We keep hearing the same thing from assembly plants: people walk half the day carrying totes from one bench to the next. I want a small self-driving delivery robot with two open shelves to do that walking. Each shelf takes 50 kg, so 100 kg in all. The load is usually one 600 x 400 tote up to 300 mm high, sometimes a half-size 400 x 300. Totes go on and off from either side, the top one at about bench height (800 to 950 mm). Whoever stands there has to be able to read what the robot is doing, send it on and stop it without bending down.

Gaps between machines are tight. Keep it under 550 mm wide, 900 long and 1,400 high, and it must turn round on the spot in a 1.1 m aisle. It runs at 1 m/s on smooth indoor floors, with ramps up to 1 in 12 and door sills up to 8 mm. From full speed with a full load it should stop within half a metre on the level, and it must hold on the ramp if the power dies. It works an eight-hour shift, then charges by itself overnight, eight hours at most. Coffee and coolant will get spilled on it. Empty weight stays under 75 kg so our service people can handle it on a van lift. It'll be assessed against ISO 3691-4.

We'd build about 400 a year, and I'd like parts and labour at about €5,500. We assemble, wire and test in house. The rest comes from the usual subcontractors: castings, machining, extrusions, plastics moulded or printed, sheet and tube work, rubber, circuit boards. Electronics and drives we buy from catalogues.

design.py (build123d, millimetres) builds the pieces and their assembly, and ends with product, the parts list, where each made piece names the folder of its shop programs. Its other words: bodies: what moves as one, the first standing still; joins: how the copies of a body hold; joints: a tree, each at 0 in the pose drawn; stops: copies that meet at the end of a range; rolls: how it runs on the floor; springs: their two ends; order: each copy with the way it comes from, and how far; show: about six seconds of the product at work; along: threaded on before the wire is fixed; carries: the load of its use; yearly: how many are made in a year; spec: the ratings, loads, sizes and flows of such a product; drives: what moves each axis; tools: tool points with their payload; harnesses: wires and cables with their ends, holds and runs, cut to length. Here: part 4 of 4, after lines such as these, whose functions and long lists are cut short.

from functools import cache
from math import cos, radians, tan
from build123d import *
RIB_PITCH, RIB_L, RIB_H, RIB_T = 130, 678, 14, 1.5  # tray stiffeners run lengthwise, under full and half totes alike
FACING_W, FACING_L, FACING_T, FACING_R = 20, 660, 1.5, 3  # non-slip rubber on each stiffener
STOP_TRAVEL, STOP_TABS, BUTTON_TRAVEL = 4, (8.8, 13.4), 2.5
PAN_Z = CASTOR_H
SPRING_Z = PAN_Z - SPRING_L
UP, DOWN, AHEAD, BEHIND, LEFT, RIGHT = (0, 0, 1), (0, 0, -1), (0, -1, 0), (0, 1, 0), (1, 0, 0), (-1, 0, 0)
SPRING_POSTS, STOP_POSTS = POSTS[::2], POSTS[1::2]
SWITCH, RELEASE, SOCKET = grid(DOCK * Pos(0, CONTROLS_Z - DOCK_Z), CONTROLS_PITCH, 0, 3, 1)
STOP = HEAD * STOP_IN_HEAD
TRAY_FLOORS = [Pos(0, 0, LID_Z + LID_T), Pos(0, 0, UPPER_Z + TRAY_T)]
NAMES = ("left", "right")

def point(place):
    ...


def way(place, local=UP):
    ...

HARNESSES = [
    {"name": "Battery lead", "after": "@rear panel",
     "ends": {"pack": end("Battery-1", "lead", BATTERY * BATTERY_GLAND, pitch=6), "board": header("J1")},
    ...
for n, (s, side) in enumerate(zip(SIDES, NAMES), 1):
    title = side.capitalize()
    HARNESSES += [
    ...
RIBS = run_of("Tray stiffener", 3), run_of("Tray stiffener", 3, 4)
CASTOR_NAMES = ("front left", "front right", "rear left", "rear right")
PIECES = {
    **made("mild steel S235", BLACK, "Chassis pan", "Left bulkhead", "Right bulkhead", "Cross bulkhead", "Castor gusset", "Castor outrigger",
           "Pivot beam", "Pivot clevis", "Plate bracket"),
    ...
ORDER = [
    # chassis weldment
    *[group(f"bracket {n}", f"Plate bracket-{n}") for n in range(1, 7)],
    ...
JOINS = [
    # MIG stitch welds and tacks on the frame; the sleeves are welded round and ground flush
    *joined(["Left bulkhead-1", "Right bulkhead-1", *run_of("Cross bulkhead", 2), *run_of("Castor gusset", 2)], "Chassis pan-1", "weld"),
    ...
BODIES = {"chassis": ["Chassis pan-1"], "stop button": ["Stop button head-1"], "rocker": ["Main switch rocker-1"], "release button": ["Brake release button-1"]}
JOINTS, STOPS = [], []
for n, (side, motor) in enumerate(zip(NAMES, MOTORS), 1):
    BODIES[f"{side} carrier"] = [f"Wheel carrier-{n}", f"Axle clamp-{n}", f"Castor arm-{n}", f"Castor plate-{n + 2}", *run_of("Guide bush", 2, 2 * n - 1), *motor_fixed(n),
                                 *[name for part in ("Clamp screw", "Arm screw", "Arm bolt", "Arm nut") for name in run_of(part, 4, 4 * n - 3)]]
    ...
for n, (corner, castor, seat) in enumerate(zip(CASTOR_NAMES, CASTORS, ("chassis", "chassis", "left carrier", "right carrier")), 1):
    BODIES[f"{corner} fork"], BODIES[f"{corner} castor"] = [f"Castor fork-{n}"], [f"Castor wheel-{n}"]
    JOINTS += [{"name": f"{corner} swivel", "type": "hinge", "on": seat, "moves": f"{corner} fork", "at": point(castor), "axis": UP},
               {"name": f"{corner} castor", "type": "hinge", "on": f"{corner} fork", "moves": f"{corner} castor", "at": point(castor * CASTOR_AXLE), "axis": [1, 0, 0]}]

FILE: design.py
JOINTS += [
    {"name": "emergency stop", "type": "slide", "on": "chassis", "moves": "stop button", "at": point(STOP), "axis": way(STOP, DOWN),
     "range": [0, STOP_TRAVEL], "holds_by": ["Stop button-1", "Stop button head-1"]},
    {"name": "main switch", "type": "hinge", "on": "chassis", "moves": "rocker", "at": point(SWITCH), "axis": way(SWITCH, RIGHT),
     "range": [0, 20], "holds_by": ["Main switch-1", "Main switch rocker-1"]},
    {"name": "brake release", "type": "slide", "on": "chassis", "moves": "release button", "at": point(RELEASE), "axis": AHEAD, "range": [0, BUTTON_TRAVEL]},
]


def swivels(front, rear):
    return {f"{corner} swivel": front if "front" in corner else rear for corner in CASTOR_NAMES}


SHOW = [
    {"light": True, "seconds": 0.3},
    {"move": {"roll": 700}, "seconds": 2.6},
    {"move": {"roll": 600, **swivels(180, -180)}, "seconds": 1},
    {"move": {"roll": 0}, "seconds": 1.6},
    {"move": {"emergency stop": STOP_TRAVEL}, "seconds": 0.3},
]

product = {
    "name": "Two-tray factory delivery robot",
    "yearly": 400,
    "pieces": PIECES,
    "bodies": BODIES,
    "joins": JOINS,
    "joints": JOINTS,
    "stops": STOPS,
    "springs": [{"copy": f"Suspension spring-{n}", "from": ["chassis", point(p * Pos(0, 0, PAN_Z))],
                 "to": [f"{NAMES[n - 1]} carrier", point(p * Pos(0, 0, SPRING_Z))]} for n, p in enumerate(SPRING_POSTS, 1)],
    "drives": [{"joint": f"{side} wheel", "by": [f"Motor stator-{n}", f"Motor rotor-{n}"], "rated": 8, "peak": 16, "speed": 700, "brake": True}
               for n, side in enumerate(NAMES, 1)],
    "rolls": {"along": AHEAD, "wheels": [*[[f"{side} wheel", f"Tyre-{n}"] for n, side in enumerate(NAMES, 1)],
                                         *[[f"{corner} castor", f"Castor wheel-{n}"] for n, corner in enumerate(CASTOR_NAMES, 1)]]},
    "tools": [{"on": ribs[1], "at": point(floor * Pos(0, 0, RIB_H + FACING_T)), "payload_kg": 50} for ribs, floor in zip(RIBS, TRAY_FLOORS)],
    "carries": [{"on": ribs, "newtons": 500} for ribs in RIBS],
    "harnesses": HARNESSES,
    "order": ORDER,
    "show": SHOW,
    "spec": {"grams": 67000,
             "size": [816, 500, 1257], "volts": 38.4, "watts": 110, "run_hours": 8},
}
